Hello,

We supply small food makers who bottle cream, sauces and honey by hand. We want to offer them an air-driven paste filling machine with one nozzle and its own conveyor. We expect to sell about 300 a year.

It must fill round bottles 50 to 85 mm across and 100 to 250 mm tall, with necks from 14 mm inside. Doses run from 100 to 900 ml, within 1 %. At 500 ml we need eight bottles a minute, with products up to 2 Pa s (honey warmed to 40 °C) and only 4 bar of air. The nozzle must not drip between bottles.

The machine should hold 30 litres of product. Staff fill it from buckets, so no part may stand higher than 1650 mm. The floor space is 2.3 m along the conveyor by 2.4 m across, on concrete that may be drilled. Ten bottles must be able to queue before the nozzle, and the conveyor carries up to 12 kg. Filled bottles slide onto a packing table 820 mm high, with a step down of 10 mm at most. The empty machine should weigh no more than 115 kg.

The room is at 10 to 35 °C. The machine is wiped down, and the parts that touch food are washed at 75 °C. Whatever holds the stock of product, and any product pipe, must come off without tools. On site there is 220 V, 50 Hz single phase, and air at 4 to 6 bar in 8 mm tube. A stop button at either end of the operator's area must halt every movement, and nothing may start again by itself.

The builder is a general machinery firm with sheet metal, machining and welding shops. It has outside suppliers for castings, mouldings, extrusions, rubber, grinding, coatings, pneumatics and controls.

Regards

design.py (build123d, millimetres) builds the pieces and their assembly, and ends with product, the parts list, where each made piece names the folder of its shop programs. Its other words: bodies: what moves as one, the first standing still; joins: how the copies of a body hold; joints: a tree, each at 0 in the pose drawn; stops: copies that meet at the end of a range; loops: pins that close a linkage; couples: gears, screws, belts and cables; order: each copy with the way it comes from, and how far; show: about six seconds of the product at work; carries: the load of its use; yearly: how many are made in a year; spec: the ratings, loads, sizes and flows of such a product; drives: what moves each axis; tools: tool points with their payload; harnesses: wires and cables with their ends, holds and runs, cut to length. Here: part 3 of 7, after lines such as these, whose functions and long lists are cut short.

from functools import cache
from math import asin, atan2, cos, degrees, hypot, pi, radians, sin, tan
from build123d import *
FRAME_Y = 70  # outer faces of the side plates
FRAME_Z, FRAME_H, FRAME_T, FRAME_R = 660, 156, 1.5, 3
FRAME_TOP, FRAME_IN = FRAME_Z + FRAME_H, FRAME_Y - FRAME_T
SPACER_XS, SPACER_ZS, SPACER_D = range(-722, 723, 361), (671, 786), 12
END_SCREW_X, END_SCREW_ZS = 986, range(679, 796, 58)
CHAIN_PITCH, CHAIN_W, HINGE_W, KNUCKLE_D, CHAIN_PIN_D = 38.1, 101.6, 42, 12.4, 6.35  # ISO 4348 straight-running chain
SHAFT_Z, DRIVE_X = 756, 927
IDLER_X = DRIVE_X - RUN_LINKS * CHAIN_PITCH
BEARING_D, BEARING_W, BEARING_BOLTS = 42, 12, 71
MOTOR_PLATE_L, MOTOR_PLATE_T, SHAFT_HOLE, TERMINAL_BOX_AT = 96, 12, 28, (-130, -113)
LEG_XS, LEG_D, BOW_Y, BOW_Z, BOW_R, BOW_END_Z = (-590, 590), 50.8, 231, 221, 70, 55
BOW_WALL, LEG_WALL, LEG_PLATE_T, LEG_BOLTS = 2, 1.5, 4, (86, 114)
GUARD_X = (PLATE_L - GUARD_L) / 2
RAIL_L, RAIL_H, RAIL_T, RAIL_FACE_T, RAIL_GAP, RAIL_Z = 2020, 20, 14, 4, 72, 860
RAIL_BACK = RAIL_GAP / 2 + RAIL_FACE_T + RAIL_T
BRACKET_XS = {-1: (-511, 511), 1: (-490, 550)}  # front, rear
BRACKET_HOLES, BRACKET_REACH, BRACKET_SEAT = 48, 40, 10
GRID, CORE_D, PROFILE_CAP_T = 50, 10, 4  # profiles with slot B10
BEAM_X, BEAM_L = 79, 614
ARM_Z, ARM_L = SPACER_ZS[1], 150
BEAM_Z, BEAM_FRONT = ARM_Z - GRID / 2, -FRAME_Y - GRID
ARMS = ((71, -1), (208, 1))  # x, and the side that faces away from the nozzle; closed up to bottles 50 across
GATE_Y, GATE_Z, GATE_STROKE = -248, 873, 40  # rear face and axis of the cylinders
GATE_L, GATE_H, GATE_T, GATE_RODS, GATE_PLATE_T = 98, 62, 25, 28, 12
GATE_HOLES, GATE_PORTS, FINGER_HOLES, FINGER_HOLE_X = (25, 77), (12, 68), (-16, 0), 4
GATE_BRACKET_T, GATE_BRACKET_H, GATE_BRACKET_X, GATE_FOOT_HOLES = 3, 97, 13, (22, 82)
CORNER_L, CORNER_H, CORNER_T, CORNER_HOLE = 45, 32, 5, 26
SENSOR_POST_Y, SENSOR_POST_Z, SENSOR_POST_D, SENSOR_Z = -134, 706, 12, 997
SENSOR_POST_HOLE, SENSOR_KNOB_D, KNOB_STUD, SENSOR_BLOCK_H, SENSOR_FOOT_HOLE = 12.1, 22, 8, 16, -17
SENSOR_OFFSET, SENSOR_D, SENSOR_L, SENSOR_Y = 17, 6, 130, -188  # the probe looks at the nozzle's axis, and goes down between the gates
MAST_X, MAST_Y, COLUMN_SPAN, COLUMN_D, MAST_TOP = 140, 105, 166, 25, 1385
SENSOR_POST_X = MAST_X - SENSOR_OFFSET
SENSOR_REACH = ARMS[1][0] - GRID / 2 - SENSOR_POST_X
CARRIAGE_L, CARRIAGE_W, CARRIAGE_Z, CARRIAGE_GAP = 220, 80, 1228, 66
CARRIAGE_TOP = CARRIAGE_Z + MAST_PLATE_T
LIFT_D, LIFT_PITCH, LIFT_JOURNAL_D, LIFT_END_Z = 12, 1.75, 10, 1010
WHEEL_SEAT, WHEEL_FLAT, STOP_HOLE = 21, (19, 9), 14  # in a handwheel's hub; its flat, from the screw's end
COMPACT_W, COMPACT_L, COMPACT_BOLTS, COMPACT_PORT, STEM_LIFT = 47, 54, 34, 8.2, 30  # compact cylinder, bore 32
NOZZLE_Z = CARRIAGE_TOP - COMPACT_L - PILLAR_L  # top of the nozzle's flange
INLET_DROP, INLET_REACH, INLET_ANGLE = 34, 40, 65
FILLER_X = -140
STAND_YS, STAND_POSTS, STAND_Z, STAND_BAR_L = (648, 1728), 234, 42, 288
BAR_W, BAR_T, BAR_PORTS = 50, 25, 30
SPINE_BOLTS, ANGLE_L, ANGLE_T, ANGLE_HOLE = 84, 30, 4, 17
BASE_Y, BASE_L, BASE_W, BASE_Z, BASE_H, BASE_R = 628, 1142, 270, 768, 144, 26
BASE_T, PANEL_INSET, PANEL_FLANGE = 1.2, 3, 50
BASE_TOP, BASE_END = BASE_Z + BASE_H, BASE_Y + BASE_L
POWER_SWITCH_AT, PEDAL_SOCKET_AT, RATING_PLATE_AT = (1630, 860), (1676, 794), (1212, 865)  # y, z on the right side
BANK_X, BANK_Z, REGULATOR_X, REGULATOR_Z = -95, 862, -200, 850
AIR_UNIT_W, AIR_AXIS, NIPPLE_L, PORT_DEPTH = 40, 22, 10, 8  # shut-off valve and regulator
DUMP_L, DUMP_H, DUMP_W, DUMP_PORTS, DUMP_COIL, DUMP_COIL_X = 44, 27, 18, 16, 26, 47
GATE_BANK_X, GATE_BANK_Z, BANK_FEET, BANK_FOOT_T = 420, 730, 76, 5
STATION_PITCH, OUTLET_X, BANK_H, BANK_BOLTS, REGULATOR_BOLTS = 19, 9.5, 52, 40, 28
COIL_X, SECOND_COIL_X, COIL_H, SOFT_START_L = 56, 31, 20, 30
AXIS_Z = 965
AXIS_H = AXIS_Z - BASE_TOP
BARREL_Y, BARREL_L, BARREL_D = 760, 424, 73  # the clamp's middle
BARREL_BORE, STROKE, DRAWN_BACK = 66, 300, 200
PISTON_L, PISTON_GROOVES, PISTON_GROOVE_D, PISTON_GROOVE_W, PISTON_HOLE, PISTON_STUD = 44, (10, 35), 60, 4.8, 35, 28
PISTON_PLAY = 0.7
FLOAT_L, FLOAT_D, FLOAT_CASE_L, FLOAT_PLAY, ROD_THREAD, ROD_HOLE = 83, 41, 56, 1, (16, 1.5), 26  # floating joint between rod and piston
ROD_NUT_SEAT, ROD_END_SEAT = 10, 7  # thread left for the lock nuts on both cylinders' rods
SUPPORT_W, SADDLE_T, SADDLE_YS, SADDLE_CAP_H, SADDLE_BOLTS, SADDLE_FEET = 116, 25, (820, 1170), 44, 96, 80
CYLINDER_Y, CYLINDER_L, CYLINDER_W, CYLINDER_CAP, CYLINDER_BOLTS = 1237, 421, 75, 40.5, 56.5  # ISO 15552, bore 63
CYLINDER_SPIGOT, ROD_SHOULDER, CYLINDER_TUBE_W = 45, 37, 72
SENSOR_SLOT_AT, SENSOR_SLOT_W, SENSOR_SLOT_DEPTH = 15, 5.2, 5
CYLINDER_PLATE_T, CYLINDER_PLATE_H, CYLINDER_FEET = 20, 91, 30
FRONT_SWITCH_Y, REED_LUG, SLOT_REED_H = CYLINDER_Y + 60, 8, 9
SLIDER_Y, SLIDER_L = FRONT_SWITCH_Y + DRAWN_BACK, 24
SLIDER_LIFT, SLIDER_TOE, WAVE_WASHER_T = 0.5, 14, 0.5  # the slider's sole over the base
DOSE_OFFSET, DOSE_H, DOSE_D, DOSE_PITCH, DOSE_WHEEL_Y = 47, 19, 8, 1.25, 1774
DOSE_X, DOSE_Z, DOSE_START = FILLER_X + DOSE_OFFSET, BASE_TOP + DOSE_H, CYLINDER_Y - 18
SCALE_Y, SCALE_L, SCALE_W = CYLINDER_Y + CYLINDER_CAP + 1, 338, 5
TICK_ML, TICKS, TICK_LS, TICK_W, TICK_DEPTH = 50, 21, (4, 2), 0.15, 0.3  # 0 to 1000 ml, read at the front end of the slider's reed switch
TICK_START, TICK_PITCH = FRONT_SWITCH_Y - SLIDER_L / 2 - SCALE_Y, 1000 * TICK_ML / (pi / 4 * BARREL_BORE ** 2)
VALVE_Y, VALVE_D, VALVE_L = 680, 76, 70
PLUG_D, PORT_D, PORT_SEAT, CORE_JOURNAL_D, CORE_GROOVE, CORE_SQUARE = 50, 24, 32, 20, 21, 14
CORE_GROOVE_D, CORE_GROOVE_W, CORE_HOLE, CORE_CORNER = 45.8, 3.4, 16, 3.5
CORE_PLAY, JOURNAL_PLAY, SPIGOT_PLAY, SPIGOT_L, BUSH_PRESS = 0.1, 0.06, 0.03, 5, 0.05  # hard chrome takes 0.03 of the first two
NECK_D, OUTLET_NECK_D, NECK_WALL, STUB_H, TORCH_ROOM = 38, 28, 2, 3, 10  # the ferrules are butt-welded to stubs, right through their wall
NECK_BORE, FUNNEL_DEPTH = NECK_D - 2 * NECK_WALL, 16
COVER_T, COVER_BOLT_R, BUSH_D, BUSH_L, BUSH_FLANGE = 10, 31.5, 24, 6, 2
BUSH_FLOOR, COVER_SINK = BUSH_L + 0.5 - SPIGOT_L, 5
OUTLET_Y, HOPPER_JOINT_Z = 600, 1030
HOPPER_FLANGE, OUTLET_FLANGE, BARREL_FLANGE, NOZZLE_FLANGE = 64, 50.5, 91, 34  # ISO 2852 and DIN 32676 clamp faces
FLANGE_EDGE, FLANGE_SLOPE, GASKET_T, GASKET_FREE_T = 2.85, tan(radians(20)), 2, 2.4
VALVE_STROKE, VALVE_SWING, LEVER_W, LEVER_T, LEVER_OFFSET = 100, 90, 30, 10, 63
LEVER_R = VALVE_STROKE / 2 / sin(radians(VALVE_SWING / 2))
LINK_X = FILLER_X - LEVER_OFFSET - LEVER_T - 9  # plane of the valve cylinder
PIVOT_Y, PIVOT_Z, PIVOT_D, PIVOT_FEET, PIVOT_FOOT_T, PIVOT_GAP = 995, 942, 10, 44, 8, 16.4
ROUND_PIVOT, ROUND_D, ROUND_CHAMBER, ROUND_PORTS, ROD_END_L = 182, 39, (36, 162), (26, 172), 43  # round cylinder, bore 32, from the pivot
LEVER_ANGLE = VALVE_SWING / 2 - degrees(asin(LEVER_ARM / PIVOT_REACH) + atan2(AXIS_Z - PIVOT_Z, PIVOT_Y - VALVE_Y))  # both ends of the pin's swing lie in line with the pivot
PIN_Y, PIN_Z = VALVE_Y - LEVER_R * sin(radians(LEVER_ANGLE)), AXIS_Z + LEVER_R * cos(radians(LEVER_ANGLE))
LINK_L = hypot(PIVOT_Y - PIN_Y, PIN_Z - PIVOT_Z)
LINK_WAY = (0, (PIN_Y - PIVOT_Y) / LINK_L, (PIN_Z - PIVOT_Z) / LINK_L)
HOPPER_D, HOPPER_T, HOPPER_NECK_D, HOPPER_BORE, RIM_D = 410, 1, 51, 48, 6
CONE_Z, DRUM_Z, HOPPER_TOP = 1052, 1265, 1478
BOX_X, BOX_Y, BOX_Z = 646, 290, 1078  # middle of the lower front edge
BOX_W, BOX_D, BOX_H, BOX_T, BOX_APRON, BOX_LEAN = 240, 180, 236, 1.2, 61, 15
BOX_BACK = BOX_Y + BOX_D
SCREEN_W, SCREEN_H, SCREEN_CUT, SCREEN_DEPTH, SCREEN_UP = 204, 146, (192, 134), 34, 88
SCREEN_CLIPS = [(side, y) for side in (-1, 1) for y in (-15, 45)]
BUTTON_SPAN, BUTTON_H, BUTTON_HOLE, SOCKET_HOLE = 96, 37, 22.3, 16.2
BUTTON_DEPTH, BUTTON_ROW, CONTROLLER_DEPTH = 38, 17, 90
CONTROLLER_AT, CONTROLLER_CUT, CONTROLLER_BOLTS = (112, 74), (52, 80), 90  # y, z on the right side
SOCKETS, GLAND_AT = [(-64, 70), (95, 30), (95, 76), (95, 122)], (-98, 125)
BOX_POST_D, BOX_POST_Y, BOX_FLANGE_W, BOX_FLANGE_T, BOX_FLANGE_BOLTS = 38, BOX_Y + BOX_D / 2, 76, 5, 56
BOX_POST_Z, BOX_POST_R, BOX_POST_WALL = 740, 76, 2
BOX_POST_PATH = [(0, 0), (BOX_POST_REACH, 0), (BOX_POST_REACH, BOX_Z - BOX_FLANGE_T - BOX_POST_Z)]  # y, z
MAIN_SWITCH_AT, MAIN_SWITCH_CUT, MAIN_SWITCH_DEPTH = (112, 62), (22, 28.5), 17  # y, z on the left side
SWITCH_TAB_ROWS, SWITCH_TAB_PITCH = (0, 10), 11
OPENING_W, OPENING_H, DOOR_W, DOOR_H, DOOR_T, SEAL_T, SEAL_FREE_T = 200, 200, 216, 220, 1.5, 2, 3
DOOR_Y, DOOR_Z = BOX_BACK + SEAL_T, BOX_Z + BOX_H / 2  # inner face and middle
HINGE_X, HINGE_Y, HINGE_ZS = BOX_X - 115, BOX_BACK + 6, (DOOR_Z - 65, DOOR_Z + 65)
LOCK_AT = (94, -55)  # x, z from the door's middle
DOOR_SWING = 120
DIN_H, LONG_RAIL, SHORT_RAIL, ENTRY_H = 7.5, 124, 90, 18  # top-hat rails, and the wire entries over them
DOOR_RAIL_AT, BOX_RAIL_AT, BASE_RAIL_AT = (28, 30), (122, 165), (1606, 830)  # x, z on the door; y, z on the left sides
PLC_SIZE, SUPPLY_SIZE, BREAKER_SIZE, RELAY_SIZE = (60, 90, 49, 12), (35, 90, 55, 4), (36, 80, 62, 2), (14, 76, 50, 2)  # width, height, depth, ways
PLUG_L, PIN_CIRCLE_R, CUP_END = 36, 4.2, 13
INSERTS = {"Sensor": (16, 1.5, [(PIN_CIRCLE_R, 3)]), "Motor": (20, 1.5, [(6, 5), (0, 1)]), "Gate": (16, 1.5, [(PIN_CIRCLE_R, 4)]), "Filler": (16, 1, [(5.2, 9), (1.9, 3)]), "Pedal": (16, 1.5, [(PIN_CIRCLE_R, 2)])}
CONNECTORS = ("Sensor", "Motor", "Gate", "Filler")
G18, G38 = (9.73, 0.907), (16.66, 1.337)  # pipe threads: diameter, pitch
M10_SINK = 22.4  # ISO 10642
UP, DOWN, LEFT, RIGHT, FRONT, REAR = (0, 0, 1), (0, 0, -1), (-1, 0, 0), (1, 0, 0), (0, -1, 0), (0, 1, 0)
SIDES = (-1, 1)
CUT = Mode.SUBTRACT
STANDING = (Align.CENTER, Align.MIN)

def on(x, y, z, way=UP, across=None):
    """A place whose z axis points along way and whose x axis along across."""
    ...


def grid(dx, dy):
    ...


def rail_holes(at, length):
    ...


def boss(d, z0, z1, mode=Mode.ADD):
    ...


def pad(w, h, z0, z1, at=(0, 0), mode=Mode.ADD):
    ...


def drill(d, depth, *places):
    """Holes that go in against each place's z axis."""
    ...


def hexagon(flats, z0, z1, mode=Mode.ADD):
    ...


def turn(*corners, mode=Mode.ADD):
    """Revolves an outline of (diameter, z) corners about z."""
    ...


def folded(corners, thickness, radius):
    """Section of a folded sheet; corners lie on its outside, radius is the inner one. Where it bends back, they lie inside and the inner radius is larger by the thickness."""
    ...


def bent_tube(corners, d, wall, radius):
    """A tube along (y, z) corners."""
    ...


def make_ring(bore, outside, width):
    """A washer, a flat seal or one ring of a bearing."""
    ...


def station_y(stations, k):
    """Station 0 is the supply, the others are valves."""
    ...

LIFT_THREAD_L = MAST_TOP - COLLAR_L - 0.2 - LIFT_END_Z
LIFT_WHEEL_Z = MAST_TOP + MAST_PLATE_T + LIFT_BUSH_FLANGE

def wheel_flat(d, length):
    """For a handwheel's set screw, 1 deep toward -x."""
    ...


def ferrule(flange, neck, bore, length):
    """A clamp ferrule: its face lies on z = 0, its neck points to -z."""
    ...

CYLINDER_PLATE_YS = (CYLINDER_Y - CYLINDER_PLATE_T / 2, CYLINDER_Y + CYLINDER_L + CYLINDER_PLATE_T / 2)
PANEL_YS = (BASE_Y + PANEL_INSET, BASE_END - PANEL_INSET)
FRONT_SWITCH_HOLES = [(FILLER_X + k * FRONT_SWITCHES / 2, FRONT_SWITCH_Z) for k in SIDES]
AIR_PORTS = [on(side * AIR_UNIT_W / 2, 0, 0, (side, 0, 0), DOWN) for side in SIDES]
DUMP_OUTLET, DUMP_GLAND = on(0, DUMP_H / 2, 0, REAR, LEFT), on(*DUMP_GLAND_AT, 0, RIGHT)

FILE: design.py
def make_soft_start_valve():
    """Air flows along z; it fills the cylinders through its needle and opens fully at half the supply's pressure."""
    with BuildPart() as valve:
        pad(18, 18, 0, SOFT_START_L)
        boss(G18[0], -5, 0)
        with Locations(on(0, 9, SOFT_START_L / 2, REAR)):
            turn((0, 0), (12, 0), (12, 6), (5, 6), (5, 12), (0, 12))
        drill(G18[0], PORT_DEPTH, (0, 0, SOFT_START_L))
        Hole(2.5)
    return valve.part


def make_silencer():
    with BuildPart() as silencer:
        turn((0, -5), (G18[0], -5), (G18[0], 3.5), (6, 5), (0, 5))
        hexagon(12, 0, 3.5)
    return silencer.part


# ================================================================ dosing unit
def make_main_cylinder():
    """The front face lies on z = 0, the rod points to +z, the ports face -x."""
    with BuildPart() as body:
        with BuildSketch(Plane.XY, Plane.XY.offset(CYLINDER_CAP - CYLINDER_L)):
            RectangleRounded(CYLINDER_W, CYLINDER_W, 7.5)
        extrude(amount=-CYLINDER_CAP)
        with BuildSketch(Plane.XY.offset(-CYLINDER_CAP)):
            RectangleRounded(CYLINDER_TUBE_W, CYLINDER_TUBE_W, 9)
            with Locations(*[Rot(0, 0, a) * Pos(CYLINDER_TUBE_W / 2, side * SENSOR_SLOT_AT) for a in range(0, 360, 90) for side in SIDES]):
                Rectangle(2 * SENSOR_SLOT_DEPTH, SENSOR_SLOT_W, mode=CUT)
        extrude(amount=2 * CYLINDER_CAP - CYLINDER_L)
        boss(CYLINDER_SPIGOT, -CYLINDER_L - 4, 27)
        boss(63, CYLINDER_CAP - CYLINDER_L, -CYLINDER_CAP, CUT)
        boss(20.2, -CYLINDER_CAP, 27, CUT)
        drill(8, 16, *[(x, y, z) for x, y in grid(CYLINDER_BOLTS, CYLINDER_BOLTS) for z in (0, 16 - CYLINDER_L)])
        drill(G38[0], 10, *[on(-CYLINDER_W / 2, 0, -z, LEFT) for z in CYLINDER_PORTS])
    return body.part


CYLINDER_PORTS = (CYLINDER_CAP / 2, CYLINDER_L - CYLINDER_CAP / 2)


def make_main_cylinder_rod():
    """Origin on the rod's shoulder."""
    back = CYLINDER_CAP + 0.1 - CYLINDER_L - ROD_SHOULDER
    front = -CYLINDER_CAP - 0.1 - STROKE - ROD_SHOULDER
    with BuildPart() as rod:
        turn((0, back), (62.8, back), (62.8, front), (20, front), (20, 0), (16, 0), (16, 31), (14, 32), (0, 32))
    return rod.part


@cache
def make_cylinder_plate():
    """Origin on the cylinder's axis; ISO mounting 63."""
    with BuildPart() as plate:
        with BuildSketch():
            with Locations((0, -AXIS_H)):
                Rectangle(SUPPORT_W, CYLINDER_PLATE_H, align=STANDING)
            Circle(CYLINDER_SPIGOT / 2 + 0.05, mode=CUT)
            with Locations(*grid(CYLINDER_BOLTS, CYLINDER_BOLTS)):
                Circle(4.5, mode=CUT)
            with Locations((DOSE_OFFSET, DOSE_H - AXIS_H)):
                Circle(DOSE_D / 2 + 0.05, mode=CUT)
        extrude(amount=CYLINDER_PLATE_T / 2, both=True)
        drill(8, 21, *[on(k * CYLINDER_FEET / 2, -AXIS_H, 0, FRONT) for k in SIDES])
    return plate.part


@cache
def make_barrel_saddle():
    """Origin on the barrel's axis."""
    with BuildPart() as saddle:
        with BuildSketch():
            with Locations((0, -AXIS_H)):
                Rectangle(SUPPORT_W, AXIS_H - 1, align=STANDING)
            Circle(BARREL_D / 2, mode=CUT)
        extrude(amount=SADDLE_T / 2, both=True)
        drill(8, 21, *[on(k * SADDLE_FEET / 2, -AXIS_H, 0, FRONT) for k in SIDES], *[on(k * SADDLE_BOLTS / 2, -1, 0, REAR) for k in SIDES])
    return saddle.part


@cache
def make_saddle_cap():
    with BuildPart() as cap:
        with BuildSketch():
            with Locations((0, 1)):
                Rectangle(SUPPORT_W, SADDLE_CAP_H - 1, align=STANDING)
            Circle(BARREL_D / 2, mode=CUT)
        extrude(amount=SADDLE_T / 2, both=True)
        with Locations(*[on(k * SADDLE_BOLTS / 2, SADDLE_CAP_H, 0, REAR) for k in SIDES]):
            CounterBoreHole(4.5, 7, 9)
    return cap.part


def make_barrel():
    """The clamp face lies on z = 0; the open end has a lead-in for the piston's rings."""
    with BuildPart() as barrel:
        turn((BARREL_BORE, 0), (BARREL_D, 0), (BARREL_D, -BARREL_L), (BARREL_BORE + 3, -BARREL_L), (BARREL_BORE, 5 - BARREL_L))
    return barrel.part


def make_barrel_ferrule():
    """Its neck butts on the front saddle and sets the room before the piston."""
    return ferrule(BARREL_FLANGE, BARREL_D + 6, BARREL_D, SADDLE_YS[0] - SADDLE_T / 2 - BARREL_Y - GASKET_T / 2)


def make_piston():
    """Its back lies on z = 0; it rides on its two rings."""
    with BuildPart() as piston:
        boss(BARREL_BORE - PISTON_PLAY, 0, PISTON_L)
        chamfer(piston.edges().filter_by(GeomType.CIRCLE), 1)
        with Locations(*[(0, 0, z - PISTON_GROOVE_W / 2) for z in PISTON_GROOVES]):
            add(make_ring(PISTON_GROOVE_D, BARREL_BORE, PISTON_GROOVE_W), mode=CUT)
        drill(ROD_THREAD[0], PISTON_HOLE, on(0, 0, 0, DOWN))
    return piston.part


def make_floating_joint():
    """Its case is screwed onto the cylinder's rod at z = 0 (rod end M16x1.5), and lets the piston follow the barrel."""
    with BuildPart() as case:
        hexagon(27, 0, 20)
        turn((0, 20), (FLOAT_D - 4, 20), (FLOAT_D, 22), (FLOAT_D, FLOAT_CASE_L - 2), (FLOAT_D - 4, FLOAT_CASE_L), (0, FLOAT_CASE_L))
        drill(ROD_THREAD[0], ROD_HOLE, on(0, 0, 0, DOWN))
        drill(ROD_THREAD[0] + 2 * FLOAT_PLAY, 16, (0, 0, FLOAT_CASE_L))
    return case.part


def make_floating_stud():
    d, tip = ROD_THREAD[0], FLOAT_L + PISTON_STUD
    with BuildPart() as stud:
        turn((0, FLOAT_CASE_L - 16), (d, FLOAT_CASE_L - 16), (d, tip - 1), (d - 2, tip), (0, tip))
        hexagon(24, FLOAT_L - 8, FLOAT_L)
    return stud.part


DOSE_L, DOSE_THREAD_L = DOSE_WHEEL_Y + WHEEL_SEAT - DOSE_START, CYLINDER_L - 10


def make_dose_screw():
    with BuildPart() as screw:
        boss(DOSE_D, 0, DOSE_L)
        chamfer(screw.edges().filter_by(GeomType.CIRCLE), 0.8)
        wheel_flat(DOSE_D, DOSE_L)
    return screw.part


SLIDER_BACK = CYLINDER_TUBE_W / 2 + 0.2 - DOSE_OFFSET  # the face that runs along the cylinder
REED_H = AXIS_H - DOSE_H + 6.5


def make_dose_slider():
    """Origin on the screw's axis, y up. Its back on the cylinder and its sole on the base keep it from turning with the screw."""
    sole, top = SLIDER_LIFT - DOSE_H, REED_H - 3.7
    with BuildPart() as slider:
        with BuildSketch() as outline:
            Polygon((SLIDER_BACK, sole), (SLIDER_TOE, sole), (SLIDER_TOE, 9), (SLIDER_BACK + 6, 16), (SLIDER_BACK + 6, top), (SLIDER_BACK, top), align=None)
            fillet(outline.vertices().group_by(Axis.Y)[-2], 8)
            Circle(DOSE_D / 2, mode=CUT)
        extrude(amount=SLIDER_L / 2, both=True)
        drill(4, 6, on(SLIDER_BACK + 6, REED_H - REED_LUG, 0, RIGHT))
    return slider.part


def make_dose_scale():
    """A strip that fills one of the cylinder's sensor slots; origin at its front lower corner."""
    with BuildPart() as strip:
        Box(SCALE_L, SCALE_W, SENSOR_SLOT_DEPTH, align=Align.MIN)
        with BuildSketch(Plane.XY.offset(SENSOR_SLOT_DEPTH)):
            for k in range(TICKS):
                with Locations((TICK_START + k * TICK_PITCH, 0)):
                    Rectangle(TICK_W, TICK_LS[k % 2], align=STANDING)
        extrude(amount=-TICK_DEPTH, mode=CUT)
    return strip.part


def make_slot_reed_switch():
    """It lies along x on the floor of a sensor slot, where its own cam screw wedges it."""
    with BuildPart() as switch:
        pad(SLIDER_L, SENSOR_SLOT_W - 0.2, 0, SENSOR_SLOT_DEPTH)
        pad(6, SENSOR_SLOT_W - 0.2, 0, SLOT_REED_H, (REED_LUG, 0))
        pad(8, SENSOR_SLOT_W + 0.06, 0, SENSOR_SLOT_DEPTH, (-REED_LUG, 0))
        with Locations((-REED_LUG, 0)):
            hexagon(2, 2, SENSOR_SLOT_DEPTH, CUT)
    return switch.part


def make_reed_switch():
    with BuildPart() as switch:
        pad(SLIDER_L, 9, 0, 9, (0, -1))
        pad(12, 11, 0, 3, (0, REED_LUG))
        drill(4.3, 3, (0, REED_LUG, 3))
    return switch.part


# ================================================================ rotary valve and hopper
COVER_HOLES = [(COVER_BOLT_R * cos(radians(a)), COVER_BOLT_R * sin(radians(a))) for a in range(45, 360, 90)]
PLUG_HALF = VALVE_L / 2 - SPIGOT_L - BUSH_FLANGE - 0.1


def make_valve_body():
    """The bore runs along z; the hopper lies at +y, the barrel at +x, the outlet at -x."""
    with BuildPart() as body:
        turn((PLUG_D, 2 - VALVE_L / 2), (PLUG_D + 1.5, -VALVE_L / 2), (VALVE_D, -VALVE_L / 2), (VALVE_D, VALVE_L / 2), (PLUG_D + 1.5, VALVE_L / 2), (PLUG_D, VALVE_L / 2 - 2))
        for way, neck in ((REAR, NECK_D), (RIGHT, NECK_D), (LEFT, OUTLET_NECK_D)):
            with Locations(on(0, 0, 0, way)):
                bore, room = neck - 2 * NECK_WALL, neck + 2 * TORCH_ROOM
                turn((0, PORT_SEAT), (neck, PORT_SEAT), (neck, PORT_SEAT - STUB_H), (room, PORT_SEAT - STUB_H), (room, VALVE_D), (0, VALVE_D), mode=CUT)
                boss(PORT_D, PLUG_D / 3, PORT_SEAT, CUT)
                if bore > PORT_D:
                    turn((0, PORT_SEAT), (bore, PORT_SEAT), (0, PORT_SEAT - bore / 2), mode=CUT)
        drill(5, 14, *[(x, y, z) for x, y in COVER_HOLES for z in (VALVE_L / 2, 14 - VALVE_L / 2)])
    return body.part


def make_inlet_ferrule():
    length = HOPPER_JOINT_Z - GASKET_T / 2 - AXIS_Z - PORT_SEAT
    with BuildPart() as piece:
        add(ferrule(HOPPER_FLANGE, HOPPER_NECK_D, NECK_BORE, 12))
        turn((NECK_BORE, -12), (HOPPER_NECK_D, -12), (NECK_D, -20), (NECK_D, -length), (NECK_BORE, -length))
        turn((0, 0), (HOPPER_BORE, 0), (NECK_BORE, -FUNNEL_DEPTH), (0, -FUNNEL_DEPTH), mode=CUT)
    return piece.part


def make_barrel_cap():
    return ferrule(BARREL_FLANGE, NECK_D, NECK_BORE, BARREL_Y - GASKET_T / 2 - VALVE_Y - PORT_SEAT)


def make_outlet_ferrule():
    return ferrule(OUTLET_FLANGE, OUTLET_NECK_D, PORT_D, VALVE_Y - PORT_SEAT - OUTLET_Y - GASKET_T / 2)


def stem_square(across):
    """The corner that points along the lever, to +y, is cut off, so that the lever goes on one way only."""
    with BuildSketch() as square:
        Rectangle(across, across, rotation=45)
        chamfer(square.vertices().sort_by(Axis.Y)[-1], CORE_CORNER)
    return square.sketch


def make_valve_core():
    """A T passage: through along y, the branch toward +x; the stem points to -z."""
    half, end = PLUG_HALF, 0.5 - LEVER_OFFSET - LEVER_T
    plug, journal = PLUG_D - CORE_PLAY, CORE_JOURNAL_D - JOURNAL_PLAY
    with BuildPart() as core:
        turn((0, -LEVER_OFFSET), (journal, -LEVER_OFFSET), (journal, -half), (plug - 2, -half), (plug, 1 - half), (plug, half - 1), (plug - 2, half), (journal, half), (journal, half + 7), (0, half + 7))
        with Locations(*[(0, 0, k * CORE_GROOVE - CORE_GROOVE_W / 2) for k in SIDES]):
            add(make_ring(CORE_GROOVE_D, PLUG_D, CORE_GROOVE_W), mode=CUT)
        drill(PORT_D, PLUG_D, on(0, PLUG_D / 2, 0, REAR))
        drill(PORT_D - 1, PLUG_D / 2, on(PLUG_D / 2, 0, 0, RIGHT))
        with BuildSketch(Plane.XY.offset(end)):
            add(stem_square(CORE_SQUARE - JOURNAL_PLAY), rotation=LEVER_ANGLE)
        extrude(amount=-LEVER_OFFSET - end)
        drill(6, CORE_HOLE, on(0, 0, end, DOWN))
    return core.part


@cache
def make_core_bush():
    """Origin on the face of the cover's spigot; pressed in, its bore closes to the journal's nominal size."""
    bore, seat = CORE_JOURNAL_D + BUSH_PRESS, BUSH_D + BUSH_PRESS
    with BuildPart() as bush:
        turn((bore, -BUSH_FLANGE), (PLUG_D - 0.4, -BUSH_FLANGE), (PLUG_D - 0.4, 0), (seat, 0), (seat, BUSH_L), (bore, BUSH_L))
    return bush.part


def make_blind_cover():
    """Its spigot centres it in the body's bore."""
    spigot = PLUG_D - SPIGOT_PLAY
    with BuildPart() as cover:
        turn((BUSH_D, -SPIGOT_L), (spigot, -SPIGOT_L), (spigot, 0), (VALVE_D, 0), (VALVE_D, COVER_T - 1), (VALVE_D - 2, COVER_T), (0, COVER_T), (0, BUSH_FLOOR), (BUSH_D, BUSH_FLOOR))
        drill(5.5, COVER_T, *[(x, y, COVER_T) for x, y in COVER_HOLES])
    return cover.part


def make_stem_cover():
    with BuildPart() as cover:
        add(make_blind_cover())
        Hole(CORE_JOURNAL_D / 2 + 0.25)
        drill(10, COVER_SINK, *[(x, y, COVER_T) for x, y in COVER_HOLES])  # no screw head stands out toward the lever
    return cover.part


def make_valve_lever():
    """The arm points to +y."""
    with BuildPart() as lever:
        with BuildSketch():
            with Locations((0, LEVER_R / 2)):
                SlotCenterToCenter(LEVER_R, LEVER_W, rotation=90)
            add(stem_square(CORE_SQUARE), mode=CUT)
        extrude(amount=-LEVER_T)
        with Locations((0, LEVER_R)):  # the pin's head lies flush, a finger's width from the hopper clamp
            CounterSinkHole(5.1, M10_SINK / 2, counter_sink_angle=90)
    return lever.part


def make_valve_cylinder():
    """Origin on the rear pivot, which runs along x; the rod points to +z, the ports face +y."""
    (rear, front), tube, nose = ROUND_CHAMBER, ROUND_D - 3, ROUND_PIVOT + 22
    with BuildPart() as body:
        turn((0, 16), (ROUND_D, 16), (ROUND_D, rear), (tube, rear), (tube, front), (ROUND_D, front), (ROUND_D, ROUND_PIVOT), (24, ROUND_PIVOT), (24, nose), (0, nose))
        pad(16, 24, 0, 16)
        with Locations(on(0, 0, 0, RIGHT)):
            Cylinder(12, 16)
            Cylinder(PIVOT_D / 2, 16, mode=CUT)
        boss(32, rear, front, CUT)
        boss(12.1, rear, nose, CUT)
        drill(G18[0], 5, *[on(0, ROUND_D / 2, z, REAR) for z in ROUND_PORTS])
    return body.part


def make_valve_cylinder_rod():
    """Origin at the root of its thread."""
    root = LINK_L - ROD_END_L - ROD_END_SEAT
    back, front = ROUND_CHAMBER[0] + VALVE_STROKE + 0.1 - root, ROUND_CHAMBER[1] - 0.1 - root
    with BuildPart() as rod:
        turn((0, back), (31.9, back), (31.9, front), (12, front), (12, 0), (10, 0), (10, 22), (0, 22))
    return rod.part


def make_rod_end():
    """Origin in the ball's middle; the pin runs along x, the shank points to -z."""
    with BuildPart() as eye:
        turn((10, -ROD_END_L), (17, -ROD_END_L), (17, 6 - ROD_END_L), (15, 7 - ROD_END_L), (15, -18), (9, -11), (0, -11), (0, 22 - ROD_END_L), (10, 22 - ROD_END_L))
        with Locations(on(0, 0, 0, RIGHT)):
            Cylinder(14, 10.5)
            Cylinder(8.05, 11, mode=CUT)
    return eye.part


def make_pivot_block():
    """A clevis whose pin runs along z; origin on the base, under the pin."""
    high = PIVOT_Z - BASE_TOP
    with BuildPart() as block:
        with BuildSketch() as outline:
            Rectangle(24, high + 11, align=STANDING)
            fillet(outline.vertices().group_by(Axis.Y)[-1], 10)
            Rectangle(PIVOT_FEET + 14, PIVOT_FOOT_T, align=STANDING)
            fillet(outline.vertices().group_by(Axis.Y)[1].sort_by(Axis.X)[1:3], 5)
            with Locations((0, high)):
                Circle(PIVOT_D / 2, mode=CUT)
        extrude(amount=16, both=True)
        with Locations((0, PIVOT_FOOT_T + high)):
            Box(2 * PIVOT_FEET, 2 * high, PIVOT_GAP, mode=CUT)
        drill(6, PIVOT_FOOT_T, *[on(k * PIVOT_FEET / 2, 0, 0, FRONT) for k in SIDES])
    return block.part


def make_pivot_pin():
    d = PIVOT_D - 0.05
    with BuildPart() as pin:
        turn((0, -19), (15, -19), (15, -16), (d, -16), (d, 16.2), (8, 16.2), (8, 17.25), (d, 17.25), (d, 20), (0, 20))
    return pin.part


def make_pivot_clip():
    with BuildPart() as clip:
        add(make_ring(8, 16, 1))
        pad(6.5, 8, 0, 1, (0, 4), CUT)
    return clip.part


def make_hopper_ferrule():
    return ferrule(HOPPER_FLANGE, HOPPER_NECK_D, HOPPER_BORE, CONE_Z - HOPPER_JOINT_Z - GASKET_T / 2)


CONE_SLOPE = atan2(DRUM_Z - CONE_Z, (HOPPER_D - HOPPER_NECK_D) / 2)
CONE_INSIDE = [(HOPPER_NECK_D - 2 * HOPPER_T * tan(CONE_SLOPE / 2), HOPPER_T), (HOPPER_D - 2 * HOPPER_T, DRUM_Z - CONE_Z)]  # diameter, z


def make_hopper_cone():
    """Its narrow flat seats on the ferrule; the drum stands on its trimmed edge."""
    d, z = CONE_INSIDE[1]
    with BuildPart() as cone:
        turn((HOPPER_BORE, 0), (HOPPER_NECK_D, 0), (d + 2 * HOPPER_T * sin(CONE_SLOPE), z - HOPPER_T * cos(CONE_SLOPE)), *reversed(CONE_INSIDE), (HOPPER_BORE, HOPPER_T))
    return cone.part


def make_hopper_drum():
    with BuildPart() as drum:
        with BuildSketch():
            Circle(HOPPER_D / 2)
            Circle(HOPPER_D / 2 - HOPPER_T, mode=CUT)
        extrude(amount=HOPPER_TOP - DRUM_Z)
    return drum.part


def make_hopper_rim():
    with BuildPart() as rim:
        Torus((HOPPER_D + RIM_D) / 2, RIM_D / 2)
    return rim.part


# ================================================================ control box
BOX_OUTLINE = [(BOX_D, 0), (0, 0), (0, BOX_APRON), ((BOX_H - BOX_APRON) * tan(radians(BOX_LEAN)), BOX_H), (BOX_D, BOX_H)]  # y, z
SCREEN_SEAT = Pos(0, 0, BOX_APRON) * Rot(90 - BOX_LEAN, 0, 0) * Pos(0, SCREEN_UP)
SCREEN_PORTS = [on(x, -SCREEN_CUT[1] / 2 + 0.3, -22, FRONT) for x in (-20, 10)]


def make_box_post():
    return bent_tube(BOX_POST_PATH, BOX_POST_D, BOX_POST_WALL, BOX_POST_R)


@cache
def make_post_flange():
    with BuildPart() as flange:
        with BuildSketch():
            RectangleRounded(BOX_FLANGE_W, BOX_FLANGE_W, 8)
            Circle(14, mode=CUT)
            with Locations(*grid(BOX_FLANGE_BOLTS, BOX_FLANGE_BOLTS)):
                Circle(3.3, mode=CUT)
        extrude(amount=BOX_FLANGE_T)
    return flange.part


def make_box_shell():
    """Floor, apron, sloping front and roof in one sheet; origin in the middle of the lower front edge."""
    with BuildPart() as shell:
        with BuildSketch(Plane.YZ):
            add(folded(BOX_OUTLINE, BOX_T, BOX_T))
        extrude(amount=BOX_W / 2 - BOX_T, both=True)
        with BuildSketch(Plane(SCREEN_SEAT)):
            Rectangle(*SCREEN_CUT)
        extrude(amount=2 * BOX_T, both=True, mode=CUT)
        drill(BUTTON_HOLE, BOX_T, *[on(k * BUTTON_SPAN / 2, 0, BUTTON_H, FRONT) for k in SIDES])  # 22 hole
        drill(SOCKET_HOLE, BOX_T, (*GLAND_AT, BOX_T))
        for name, at in zip(CONNECTORS, SOCKETS):
            drill(INSERTS[name][0] + 0.2, BOX_T, (*at, BOX_T))
        drill(6.6, BOX_T, *[(x, BOX_D / 2 + y, BOX_T) for x, y in grid(BOX_FLANGE_BOLTS, BOX_FLANGE_BOLTS)])
    return shell.part


def box_side():
    with BuildPart() as side:
        with BuildSketch() as outline:
            Polygon(*BOX_OUTLINE, align=None)
            fillet(outline.vertices().filter_by(lambda v: v.X < BOX_D / 2), 2 * BOX_T)
        extrude(amount=BOX_T, dir=UP)
    return side.part


def make_left_box_side():
    with BuildPart() as side:
        add(box_side())
        pad(*MAIN_SWITCH_CUT, 0, BOX_T, MAIN_SWITCH_AT, CUT)
        drill(4.5, BOX_T, *[(y, z, BOX_T) for y, z in rail_holes(BOX_RAIL_AT, SHORT_RAIL)])
    return side.part


def make_right_box_side():
    with BuildPart() as side:
        add(box_side())
        with BuildSketch():
            with Locations(CONTROLLER_AT):
                Rectangle(*CONTROLLER_CUT)
                with GridLocations(0, CONTROLLER_BOLTS, 1, 2):
                    Circle(2.25)
        extrude(amount=BOX_T, mode=CUT)
    return side.part


def make_door_frame():
    with BuildPart() as frame:
        with BuildSketch():
            Rectangle(BOX_W - 2 * BOX_T, BOX_H - 2 * BOX_T)
            RectangleRounded(OPENING_W, OPENING_H, 3, mode=CUT)
            with Locations(LOCK_AT):
                RectangleRounded(24, 24, 4)
                Circle(3.5, mode=CUT)
        extrude(amount=BOX_T)
    return frame.part


def make_box_door():
    """Its inner face lies on z = 0."""
    with BuildPart() as door:
        with BuildSketch():
            RectangleRounded(DOOR_W, DOOR_H, 5)
            with Locations(LOCK_AT):
                Circle(3.1, mode=CUT)
            with Locations(*rail_holes(DOOR_RAIL_AT, LONG_RAIL)):
                Circle(2.25, mode=CUT)
        extrude(amount=-DOOR_T)
    return door.part


def make_door_seal():
    with BuildPart() as seal:
        with BuildSketch():
            RectangleRounded(DOOR_W - 2, DOOR_H - 2, 5)
            RectangleRounded(OPENING_W + 2, OPENING_H + 2, 3, mode=CUT)
        extrude(amount=SEAL_FREE_T)  # before the door squeezes it
    return seal.part


@cache
def make_hinge_pin():
    with BuildPart() as half:
        turn((0, -22), (10, -22), (10, 0), (5, 0), (5, 14), (0, 14))
        pad(4, 4, -22, 0, (0, BOX_BACK - HINGE_Y + 2))
        with Locations(Rot(0, 0, DOOR_SWING)):  # the stop for the leaf
            pad(10, 3, -8, 0, (5, 2))
            pad(4.5, 3, 0, 10, (7.75, 2))
    return half.part

@cache
def make_hinge_socket():
    with BuildPart() as half:
        boss(10, 0, 22)
        pad(16, 3, 0, 22, (8, DOOR_Y + DOOR_T - HINGE_Y + 1.5))
        boss(5.1, 0, 15, CUT)
    return half.part


def make_touch_panel():
    """The frame seats on z = 0, the screen faces +z."""
    with BuildPart() as panel:
        with BuildSketch():
            RectangleRounded(SCREEN_W, SCREEN_H, 4)
        extrude(amount=7)
        chamfer(panel.edges().group_by(Axis.Z)[-1], 2.5)
        pad(SCREEN_CUT[0] - 1, SCREEN_CUT[1] - 1, -SCREEN_DEPTH, 0)
        pad(172, 120, 6, 7, (0, 4), CUT)
        drill(4, 8, *[on(side * 86, y, -SCREEN_DEPTH, DOWN) for side, y in SCREEN_CLIPS])
        for port, size in zip(SCREEN_PORTS, ((12, 8.5), (17, 8))):  # supply and data sockets
            with Locations(port):
                pad(size[0] + 2, size[1] + 2, -2, 0)
                pad(*size, -8, 0, mode=CUT)
    return panel.part


def make_touch_panel_mask():
    with BuildPart() as mask:
        pad(172, 120, 6, 6.8, (0, 4))
        pad(154, 86, 6, 7, (0, 1), CUT)
        pad(7, 4, 6, 7, (74, -47), CUT)  # power lamp's window
    return mask.part


def make_touch_panel_glass():
    with BuildPart() as glass:
        pad(154, 86, 6, 6.6, (0, 1))
    return glass.part


@cache
def make_panel_clip():
    """Origin on the touch panel's back, at the screw; the leg bears on the sheet."""
    with BuildPart() as clip:
        pad(21, 14, -2, 0, (4.5, 0))
        pad(2, 14, 0, SCREEN_DEPTH - BOX_T, (14, 0))
        drill(4.5, 2, (0, 0))
    return clip.part


@cache
def make_button_body(ways):
    """A 22 device; the panel's face lies on z = 0."""
    with BuildPart() as body:
        turn((0, -BUTTON_DEPTH), (20, -BUTTON_DEPTH), (20, -16), (22, -16), (22, 0), (30, 0), (30, 7), (28, 9), (24.2, 9), (24.2, 2), (10.1, 2), (10.1, -14), (0, -14))
        with GridLocations(BUTTON_ROW / ways, 0, ways, 1):  # screw clamps
            drill(2.5, 7, on(0, 0, -BUTTON_DEPTH, DOWN))
            drill(3, 7, on(0, 10, 4 - BUTTON_DEPTH, REAR))
    return body.part


@cache
def make_button_cap():
    with BuildPart() as cap:
        turn((0, -8), (10, -8), (10, 6), (24, 6), (24, 11), (21, 12), (0, 12.5))
    return cap.part


def make_stop_mushroom():
    with BuildPart() as cap:
        turn((0, -8), (10, -8), (10, 6), (24, 6), (24, 14), (33, 14), (33, 21), (28, 24), (14, 26), (0, 26))
    return cap.part


@cache
def make_selector_knob():
    with BuildPart() as knob:
        turn((0, -8), (10, -8), (10, 2), (24, 2), (24, 11), (0, 11))
        with BuildSketch(Plane.XY.offset(11)):
            SlotOverall(23, 7, rotation=90)
        extrude(amount=12)
    return knob.part


def make_main_switch():
    """The panel's face lies on z = 0."""
    width, length = MAIN_SWITCH_CUT
    with BuildPart() as housing:
        with BuildSketch():
            RectangleRounded(25, 31, 1)
        extrude(amount=2.2)
        pad(width - 0.3, length - 0.3, -MAIN_SWITCH_DEPTH, 0)
        with BuildSketch(Plane.YZ):  # snap wedges
            Polygon((length / 2 - 0.2, -BOX_T), (length / 2 + 0.6, -BOX_T), (length / 2 - 0.2, -11), align=None)
            mirror(about=Plane.YZ)
        extrude(amount=5, both=True)
        pad(width - 2, length - 2.5, -5.6, 2.2, mode=CUT)
        for y in SWITCH_TAB_ROWS:
            with GridLocations(SWITCH_TAB_PITCH, 0, 2, 1):
                pad(6.3, 0.8, -MAIN_SWITCH_DEPTH - 9, -MAIN_SWITCH_DEPTH, (0, y))
    return housing.part


def make_main_rocker():
    with BuildPart() as rocker:
        with BuildSketch(Plane.YZ):
            Polygon((-12.5, -2.6), (12.5, 0.8), (12.5, 6), (0, 2.5), (-12.5, 2.5), align=None)
        extrude(amount=MAIN_SWITCH_CUT[0] / 2 - 1, both=True)
    return rocker.part


CONTROLLER_CLAMPS, CONTROLLER_LEAD = [on(0, y, -CONTROLLER_DEPTH, DOWN) for y in (22, -12)]


def make_speed_controller():
    with BuildPart() as unit:
        with BuildSketch():
            RectangleRounded(60, 100, 3)
        extrude(amount=8)
        pad(CONTROLLER_CUT[0] - 1, CONTROLLER_CUT[1] - 1, -CONTROLLER_DEPTH, 0)
        drill(3.5, 8, *[CONTROLLER_CLAMPS * Pos(8 * k, 0) for k in (-1, 0, 1)])
        with Locations((0, 14)):
            boss(24, 8, 22)  # speed knob
        pad(20, 12, 8, 12, (0, -16))  # run switch
        with GridLocations(0, CONTROLLER_BOLTS, 1, 2):
            boss(4.5, 0, 8, CUT)
            pad(11, 11, 4, 8, mode=CUT)
    return unit.part


def contacts(name):
    return [Rot(0, 0, 360 * k / count) * Pos(radius, 0) for radius, count in INSERTS[name][2] for k in range(count)]


def make_socket(name):
    """A round panel socket with sunk contacts, as it gives current; the panel's face lies on z = 0."""
    d, pin, _ = INSERTS[name]
    with BuildPart() as socket:
        turn((0, -9), (d, -9), (d, 0), (d + 3, 0), (d + 3, 2), (d, 2), (d, 8), (0, 8))
        pad(2.2, 1.2, 3, 8, (0, d / 2 - 1.3), CUT)  # keyway
        with Locations(*contacts(name)):
            boss(pin, -CUP_END, -9)  # solder cups
            boss(pin + 0.1, 0, 8, CUT)
    return socket.part


def make_plug(name):
    d, pin, _ = INSERTS[name]
    with BuildPart() as plug:
        turn((d, 3), (d + 3, 3), (d + 3, 11), (d - 1, 12), (d - 1, 25), (12, 28), (12, PLUG_L), (0, PLUG_L), (0, 8), (d, 8))
        pad(17, 7, PLUG_L - 7, PLUG_L - 1)  # cable clamp
        pad(2, 1, 3.5, 8, (0, d / 2 - 1.3))  # key
        with Locations(*contacts(name)):
            boss(pin, 4, 8)
        if name == "Motor":
            boss(pin, 2, 8)  # the earth makes first and breaks last
    return plug.part


def make_cord_gland():
    with BuildPart() as gland:
        turn((0, -8), (16, -8), (16, 8), (12, 12), (0, 12))
        hexagon(19, 0, 4)
        boss(7, -8, 12, CUT)
    return gland.part


@cache
def make_din_rail(length):
    """Top-hat rail 35 x 7.5 along x, on z = 0."""
    with BuildPart() as rail:
        with BuildSketch(Plane.YZ):
            Polygon((0, 0), (13.5, 0), (13.5, DIN_H - 1), (17.5, DIN_H - 1), (17.5, DIN_H), (12.5, DIN_H), (12.5, 1), (0, 1), align=None)
            mirror(about=Plane.YZ)
        extrude(amount=length / 2, both=True)
        drill(4.5, 1, *[(x, y, 1) for x, y in rail_holes((0, 0), length)])
    return rail.part


@cache
def make_din_device(width, height, depth, ways):
    """The rail's front lies on z = 0; two catches reach behind its flanges."""
    with BuildPart() as device:
        with BuildSketch(Plane.YZ):
            Polygon((0, 0), (17.6, 0), (17.6, -1), (16.7, -1), (16.7, -2), (17.6, -4), (height / 2, -4), (height / 2, 0.65 * depth), (0.3 * height, 0.65 * depth), (0.3 * height, depth), (0, depth), align=None)
            mirror(about=Plane.YZ)
        extrude(amount=width / 2, both=True)
        with GridLocations(width / ways, height - 8, ways, 2):
            pad(3.5, 8, ENTRY_H - 2, ENTRY_H + 2, mode=CUT)  # wire entries
        with GridLocations(width / ways, height - 9, ways, 2):
            pad(3.5, 2.5, 0.65 * depth - 3, depth, mode=CUT)  # slots for the driver that opens the spring clamps
    return device.part


def make_breaker():
    width, _, depth, _ = BREAKER_SIZE
    with BuildPart() as breaker:
        add(make_din_device(*BREAKER_SIZE))
        pad(width - 6, 6, depth, depth + 6, (0, 6))  # toggle
    return breaker.part


# ================================================================ places
def wall(side, x, z, out=0):
    """On a side plate, facing outward."""
    return on(x, side * (FRAME_Y + out), z, (0, side, 0))


def inner_wall(side, x, z):
    return on(x, side * FRAME_IN, z, (0, -side, 0))


def flank(side, y, z, out=0):
    """On a side of the filler base, facing outward."""
    return on(FILLER_X + side * (BASE_W / 2 + out), y, z, (side, 0, 0), (0, side, 0))


def behind(place, depth):
    """On the far side of a sheet, facing away from it."""
    return place * on(0, 0, -depth, DOWN)


def on_axis(y, way=FRONT):
    return on(FILLER_X, y, AXIS_Z, way)


HALF_TURNS = (Rot(0, 0, 0), Rot(0, 0, 180))
FLIPS = (on(0, 0, 0), on(0, 0, 0, DOWN))
DRIVE, IDLER = on(DRIVE_X, 0, SHAFT_Z, FRONT), on(IDLER_X, 0, SHAFT_Z, FRONT)
MOTOR = DRIVE * Pos(0, 0, -FRAME_Y - MOTOR_PLATE_T)
DRIVE_BEARINGS = [on(DRIVE_X, side * FRAME_IN, SHAFT_Z, (0, -side, 0), (-side, 0, 0)) for side in SIDES]
IDLER_BEARINGS = [IDLER * flip * Pos(0, 0, HINGE_W / 2 - BEARING_W) for flip in FLIPS]
GUARDS = [half_turn * Pos(GUARD_X, 0, FRAME_Z + FRAME_T) for half_turn in HALF_TURNS]
UNDER_BEAM = [(-1, x, ARM_Z) for x in SPACER_XS if abs(x - BEAM_X) < BEAM_L / 2]
SPACER_ENDS = [(side, x, z) for side in SIDES for x in SPACER_XS for z in SPACER_ZS if (side, x, z) not in UNDER_BEAM]
END_SCREWS = [(side, end * END_SCREW_X, z) for side in SIDES for end in SIDES for z in END_SCREW_ZS]
LEG_ENDS = [(x, side * BOW_Y) for x in LEG_XS for side in SIDES]
CONVEYOR_FEET = [Pos(x, y) * Rot(0, 0, a) for (x, y), a in zip(LEG_ENDS, (0, 120, 45, 0))]
LEG_SCREWS = [(leg + x, y) for leg in LEG_XS for x, y in grid(*LEG_BOLTS)]
RAILS = [half_turn * Pos(0, -RAIL_BACK, RAIL_Z) for half_turn in HALF_TURNS]
RAIL_ENDS = [place * on(end * RAIL_L / 2, 0, 0, (end, 0, 0), (0, 0, -end)) for place in RAILS for end in SIDES]
BRACKETS = [(side, x) for side in SIDES for x in BRACKET_XS[side]]
BRACKET_SCREWS = [(side, x, SHAFT_Z + k * BRACKET_HOLES / 2) for side, x in BRACKETS for k in SIDES]
BRACKET_PLACES = [wall(side, x, SHAFT_Z) for side, x in BRACKETS]
RAIL_POSTS = [(x, side * (FRAME_Y + BRACKET_REACH)) for side, x in BRACKETS]
SENSOR_FOOT = Pos(SENSOR_POST_X, SENSOR_POST_Y, ARM_Z)
SENSOR_SCREW = SENSOR_FOOT * on(SENSOR_REACH, SENSOR_FOOT_HOLE, 0, LEFT)
SENSOR_BLOCK = Pos(SENSOR_POST_X, SENSOR_POST_Y, SENSOR_Z)
SENSOR = on(SENSOR_POST_X + SENSOR_OFFSET, SENSOR_Y, SENSOR_Z, REAR)
ARM_TOP = ARM_Z + GRID / 2
BEAM_CORNERS = [on(x + side * (GRID / 2 + CORNER_HOLE), BEAM_FRONT, ARM_Z, FRONT) for x, side in ARMS]
ARM_CORNERS = [on(x + side * GRID / 2, BEAM_FRONT - CORNER_HOLE, ARM_Z, (side, 0, 0)) for x, side in ARMS]
GATE_FEET = [on(x, GATE_Y + y, ARM_TOP, UP, REAR) for x, _ in ARMS for y in GATE_FOOT_HOLES]
GATES = [on(x - side * (GATE_BRACKET_X + GATE_T / 2), GATE_Y, GATE_Z, REAR) for x, side in ARMS]
GATE_RAMS = [GATES[0] * Pos(0, 0, GATE_STROKE), GATES[1]]
GATE_THROTTLES = [gate * on(0, -GATE_H / 2, z, FRONT) * Rot(0, 0, a) for gate, angles in zip(GATES, ((-50, -65), (230, 245))) for z, a in zip(GATE_PORTS, angles)]
GATE_BANK = wall(1, GATE_BANK_X, GATE_BANK_Z)
MAST = Pos(MAST_X, MAST_Y, 0)
LIFT = MAST * Rot(0, 0, -50)
UPPER_PLATE_Z = CARRIAGE_TOP + CARRIAGE_GAP
NOZZLE = Pos(MAST_X, 0, NOZZLE_Z)
NOZZLE_JOINT = NOZZLE * Rot(0, 0, INLET_ANGLE) * on(INLET_REACH, 0, -INLET_DROP, LEFT)
INLET_WAY = tuple(-NOZZLE_JOINT.z_axis.direction)
NOZZLE_PORTS = [on(MAST_X + COMPACT_W / 2, 0, CARRIAGE_TOP - z, RIGHT) * Rot(0, 0, a) for z, a in ((COMPACT_PORT, -15), (COMPACT_L - COMPACT_PORT, 15))]
UNIONS = [on(68, 462, 873, (0.7, 1, -0.3), (1, -0.7, 0)), on(5, 420, 850, (0, 1, -1))]
STAND_LEGS = [(FILLER_X + side * STAND_POSTS / 2, y) for y in STAND_YS for side in SIDES]
FOOT_BARS = [on(FILLER_X, y, STAND_Z + BAR_T, DOWN) for y in STAND_YS]
TOP_BARS = [on(FILLER_X, y, BASE_Z - BAR_T) for y in STAND_YS]
SPINE_Z, SPINE_ENDS = STAND_Z + BAR_T / 2, [(y + inward * BAR_W / 2, inward) for y, inward in zip(STAND_YS, (1, -1))]
SPINE_SCREWS = [on(FILLER_X + BAR_W / 2 + ANGLE_T, y + inward * ANGLE_HOLE, SPINE_Z, RIGHT) for y, inward in SPINE_ENDS]
ANGLE_SCREWS = [on(FILLER_X + side * SPINE_BOLTS / 2, y - inward * BAR_W, SPINE_Z, (0, -inward, 0)) for y, inward in SPINE_ENDS for side in SIDES]
TABS = [(side, y) for side in SIDES for y in STAND_YS]
FILLER_BANK = on(BANK_X, PANEL_YS[1] - BASE_T, BANK_Z, FRONT, DOWN)
FILLER_OUTLETS = [FILLER_BANK * Pos(side * OUTLET_X, station_y(3, k), BANK_H) for k in (1, 2, 3) for side in SIDES]
GATE_OUTLETS = [GATE_BANK * Pos(side * OUTLET_X, station_y(2, k), BANK_H) for k in (1, 2) for side in SIDES]
RIB_YS = (*SADDLE_YS, CYLINDER_PLATE_YS[0])
RIBS = [Pos(FILLER_X, y, BASE_TOP - BASE_T) for y in RIB_YS]
REGULATOR = Pos(REGULATOR_X, PANEL_YS[1] + AIR_AXIS, REGULATOR_Z)
SHUT_OFF = REGULATOR * Pos(-AIR_UNIT_W - NIPPLE_L, 0)
DUMP_VALVE = REGULATOR * on(AIR_UNIT_W / 2 + NIPPLE_L + DUMP_H / 2, 0, -DUMP_PORTS / 2, FRONT, DOWN)
SOFT_START = DUMP_VALVE * DUMP_OUTLET
AIR_INLET, AIR_BRANCH = SHUT_OFF * AIR_PORTS[0], SOFT_START * Pos(0, 0, SOFT_START_L)
BANK_INLETS = [FILLER_BANK * Pos(0, station_y(3, 0), BANK_H), GATE_BANK * Pos(0, station_y(2, 0), BANK_H)]
CYLINDER = on_axis(CYLINDER_Y)
MAIN_THROTTLES = [CYLINDER * on(-CYLINDER_W / 2, 0, -z, LEFT) * Rot(0, 0, a) for z, a in zip(CYLINDER_PORTS, (20, -20))]
REAR_REED = on(DOSE_X + SLIDER_BACK + 9, SLIDER_Y, DOSE_Z + REED_H, LEFT)  # its body reaches over the slider to the cylinder's wall
FRONT_REED = on(FILLER_X - CYLINDER_TUBE_W / 2 + SENSOR_SLOT_DEPTH, FRONT_SWITCH_Y, AXIS_Z - SENSOR_SLOT_AT, LEFT)
COLLARS = [LIFT * Pos(0, 0, LIFT_END_Z + LIFT_THREAD_L)] + [on(DOSE_X, CYLINDER_PLATE_YS[1] + k * (CYLINDER_PLATE_T / 2 + gap), DOSE_Z, (0, k, 0)) for k, gap in zip(SIDES, (0, WAVE_WASHER_T))]
WHEELS = [LIFT * Pos(0, 0, LIFT_WHEEL_Z), on(DOSE_X, DOSE_WHEEL_Y, DOSE_Z, REAR)]
VALVE = on_axis(VALVE_Y, RIGHT)
VALVE_ENDS = [VALVE * flip * Pos(0, 0, VALVE_L / 2) for flip in FLIPS]
LEVER = VALVE * Pos(0, 0, -LEVER_OFFSET) * Rot(0, 0, LEVER_ANGLE)
LINK, LEVER_PIN = on(LINK_X, PIVOT_Y, PIVOT_Z, LINK_WAY), on(LINK_X, PIN_Y, PIN_Z, LEFT)
PIVOT = on(LINK_X, PIVOT_Y, PIVOT_Z, RIGHT)
VALVE_THROTTLES = [LINK * on(0, ROUND_D / 2, z, REAR, DOWN) for z in ROUND_PORTS]
HOPPER_JOINT, OUTLET_JOINT, BARREL_JOINT = on(FILLER_X, VALVE_Y, HOPPER_JOINT_Z, UP, FRONT), on(FILLER_X, OUTLET_Y, AXIS_Z, FRONT, DOWN), on_axis(BARREL_Y)
NEAR, FAR = Pos(0, 0, -GASKET_T / 2), on(0, 0, GASKET_T / 2, DOWN)  # the two ferrules of a joint
HOSE_ENDS = [OUTLET_JOINT * FAR, NOZZLE_JOINT * NEAR]
BOX = Pos(BOX_X, BOX_Y, BOX_Z)
SCREEN = BOX * SCREEN_SEAT
CLIPS = [SCREEN * on(side * 86, y, -SCREEN_DEPTH, UP, (side, 0, 0)) for side, y in SCREEN_CLIPS]
BOX_SCREWS = [on(BOX_X + x, BOX_POST_Y + y, BOX_Z - BOX_FLANGE_T, DOWN) for x, y in grid(BOX_FLANGE_BOLTS, BOX_FLANGE_BOLTS)]
START, STOP = [BOX * on(side * BUTTON_SPAN / 2, 0, BUTTON_H, FRONT) for side in SIDES]
FILLER_STOP, MODE_SWITCH = [on(x, PANEL_YS[0], z, FRONT) for x, z in FRONT_SWITCH_HOLES]
POWER_SWITCH = flank(1, *POWER_SWITCH_AT)
CONTROLLER = BOX * on(BOX_W / 2, *CONTROLLER_AT, RIGHT)
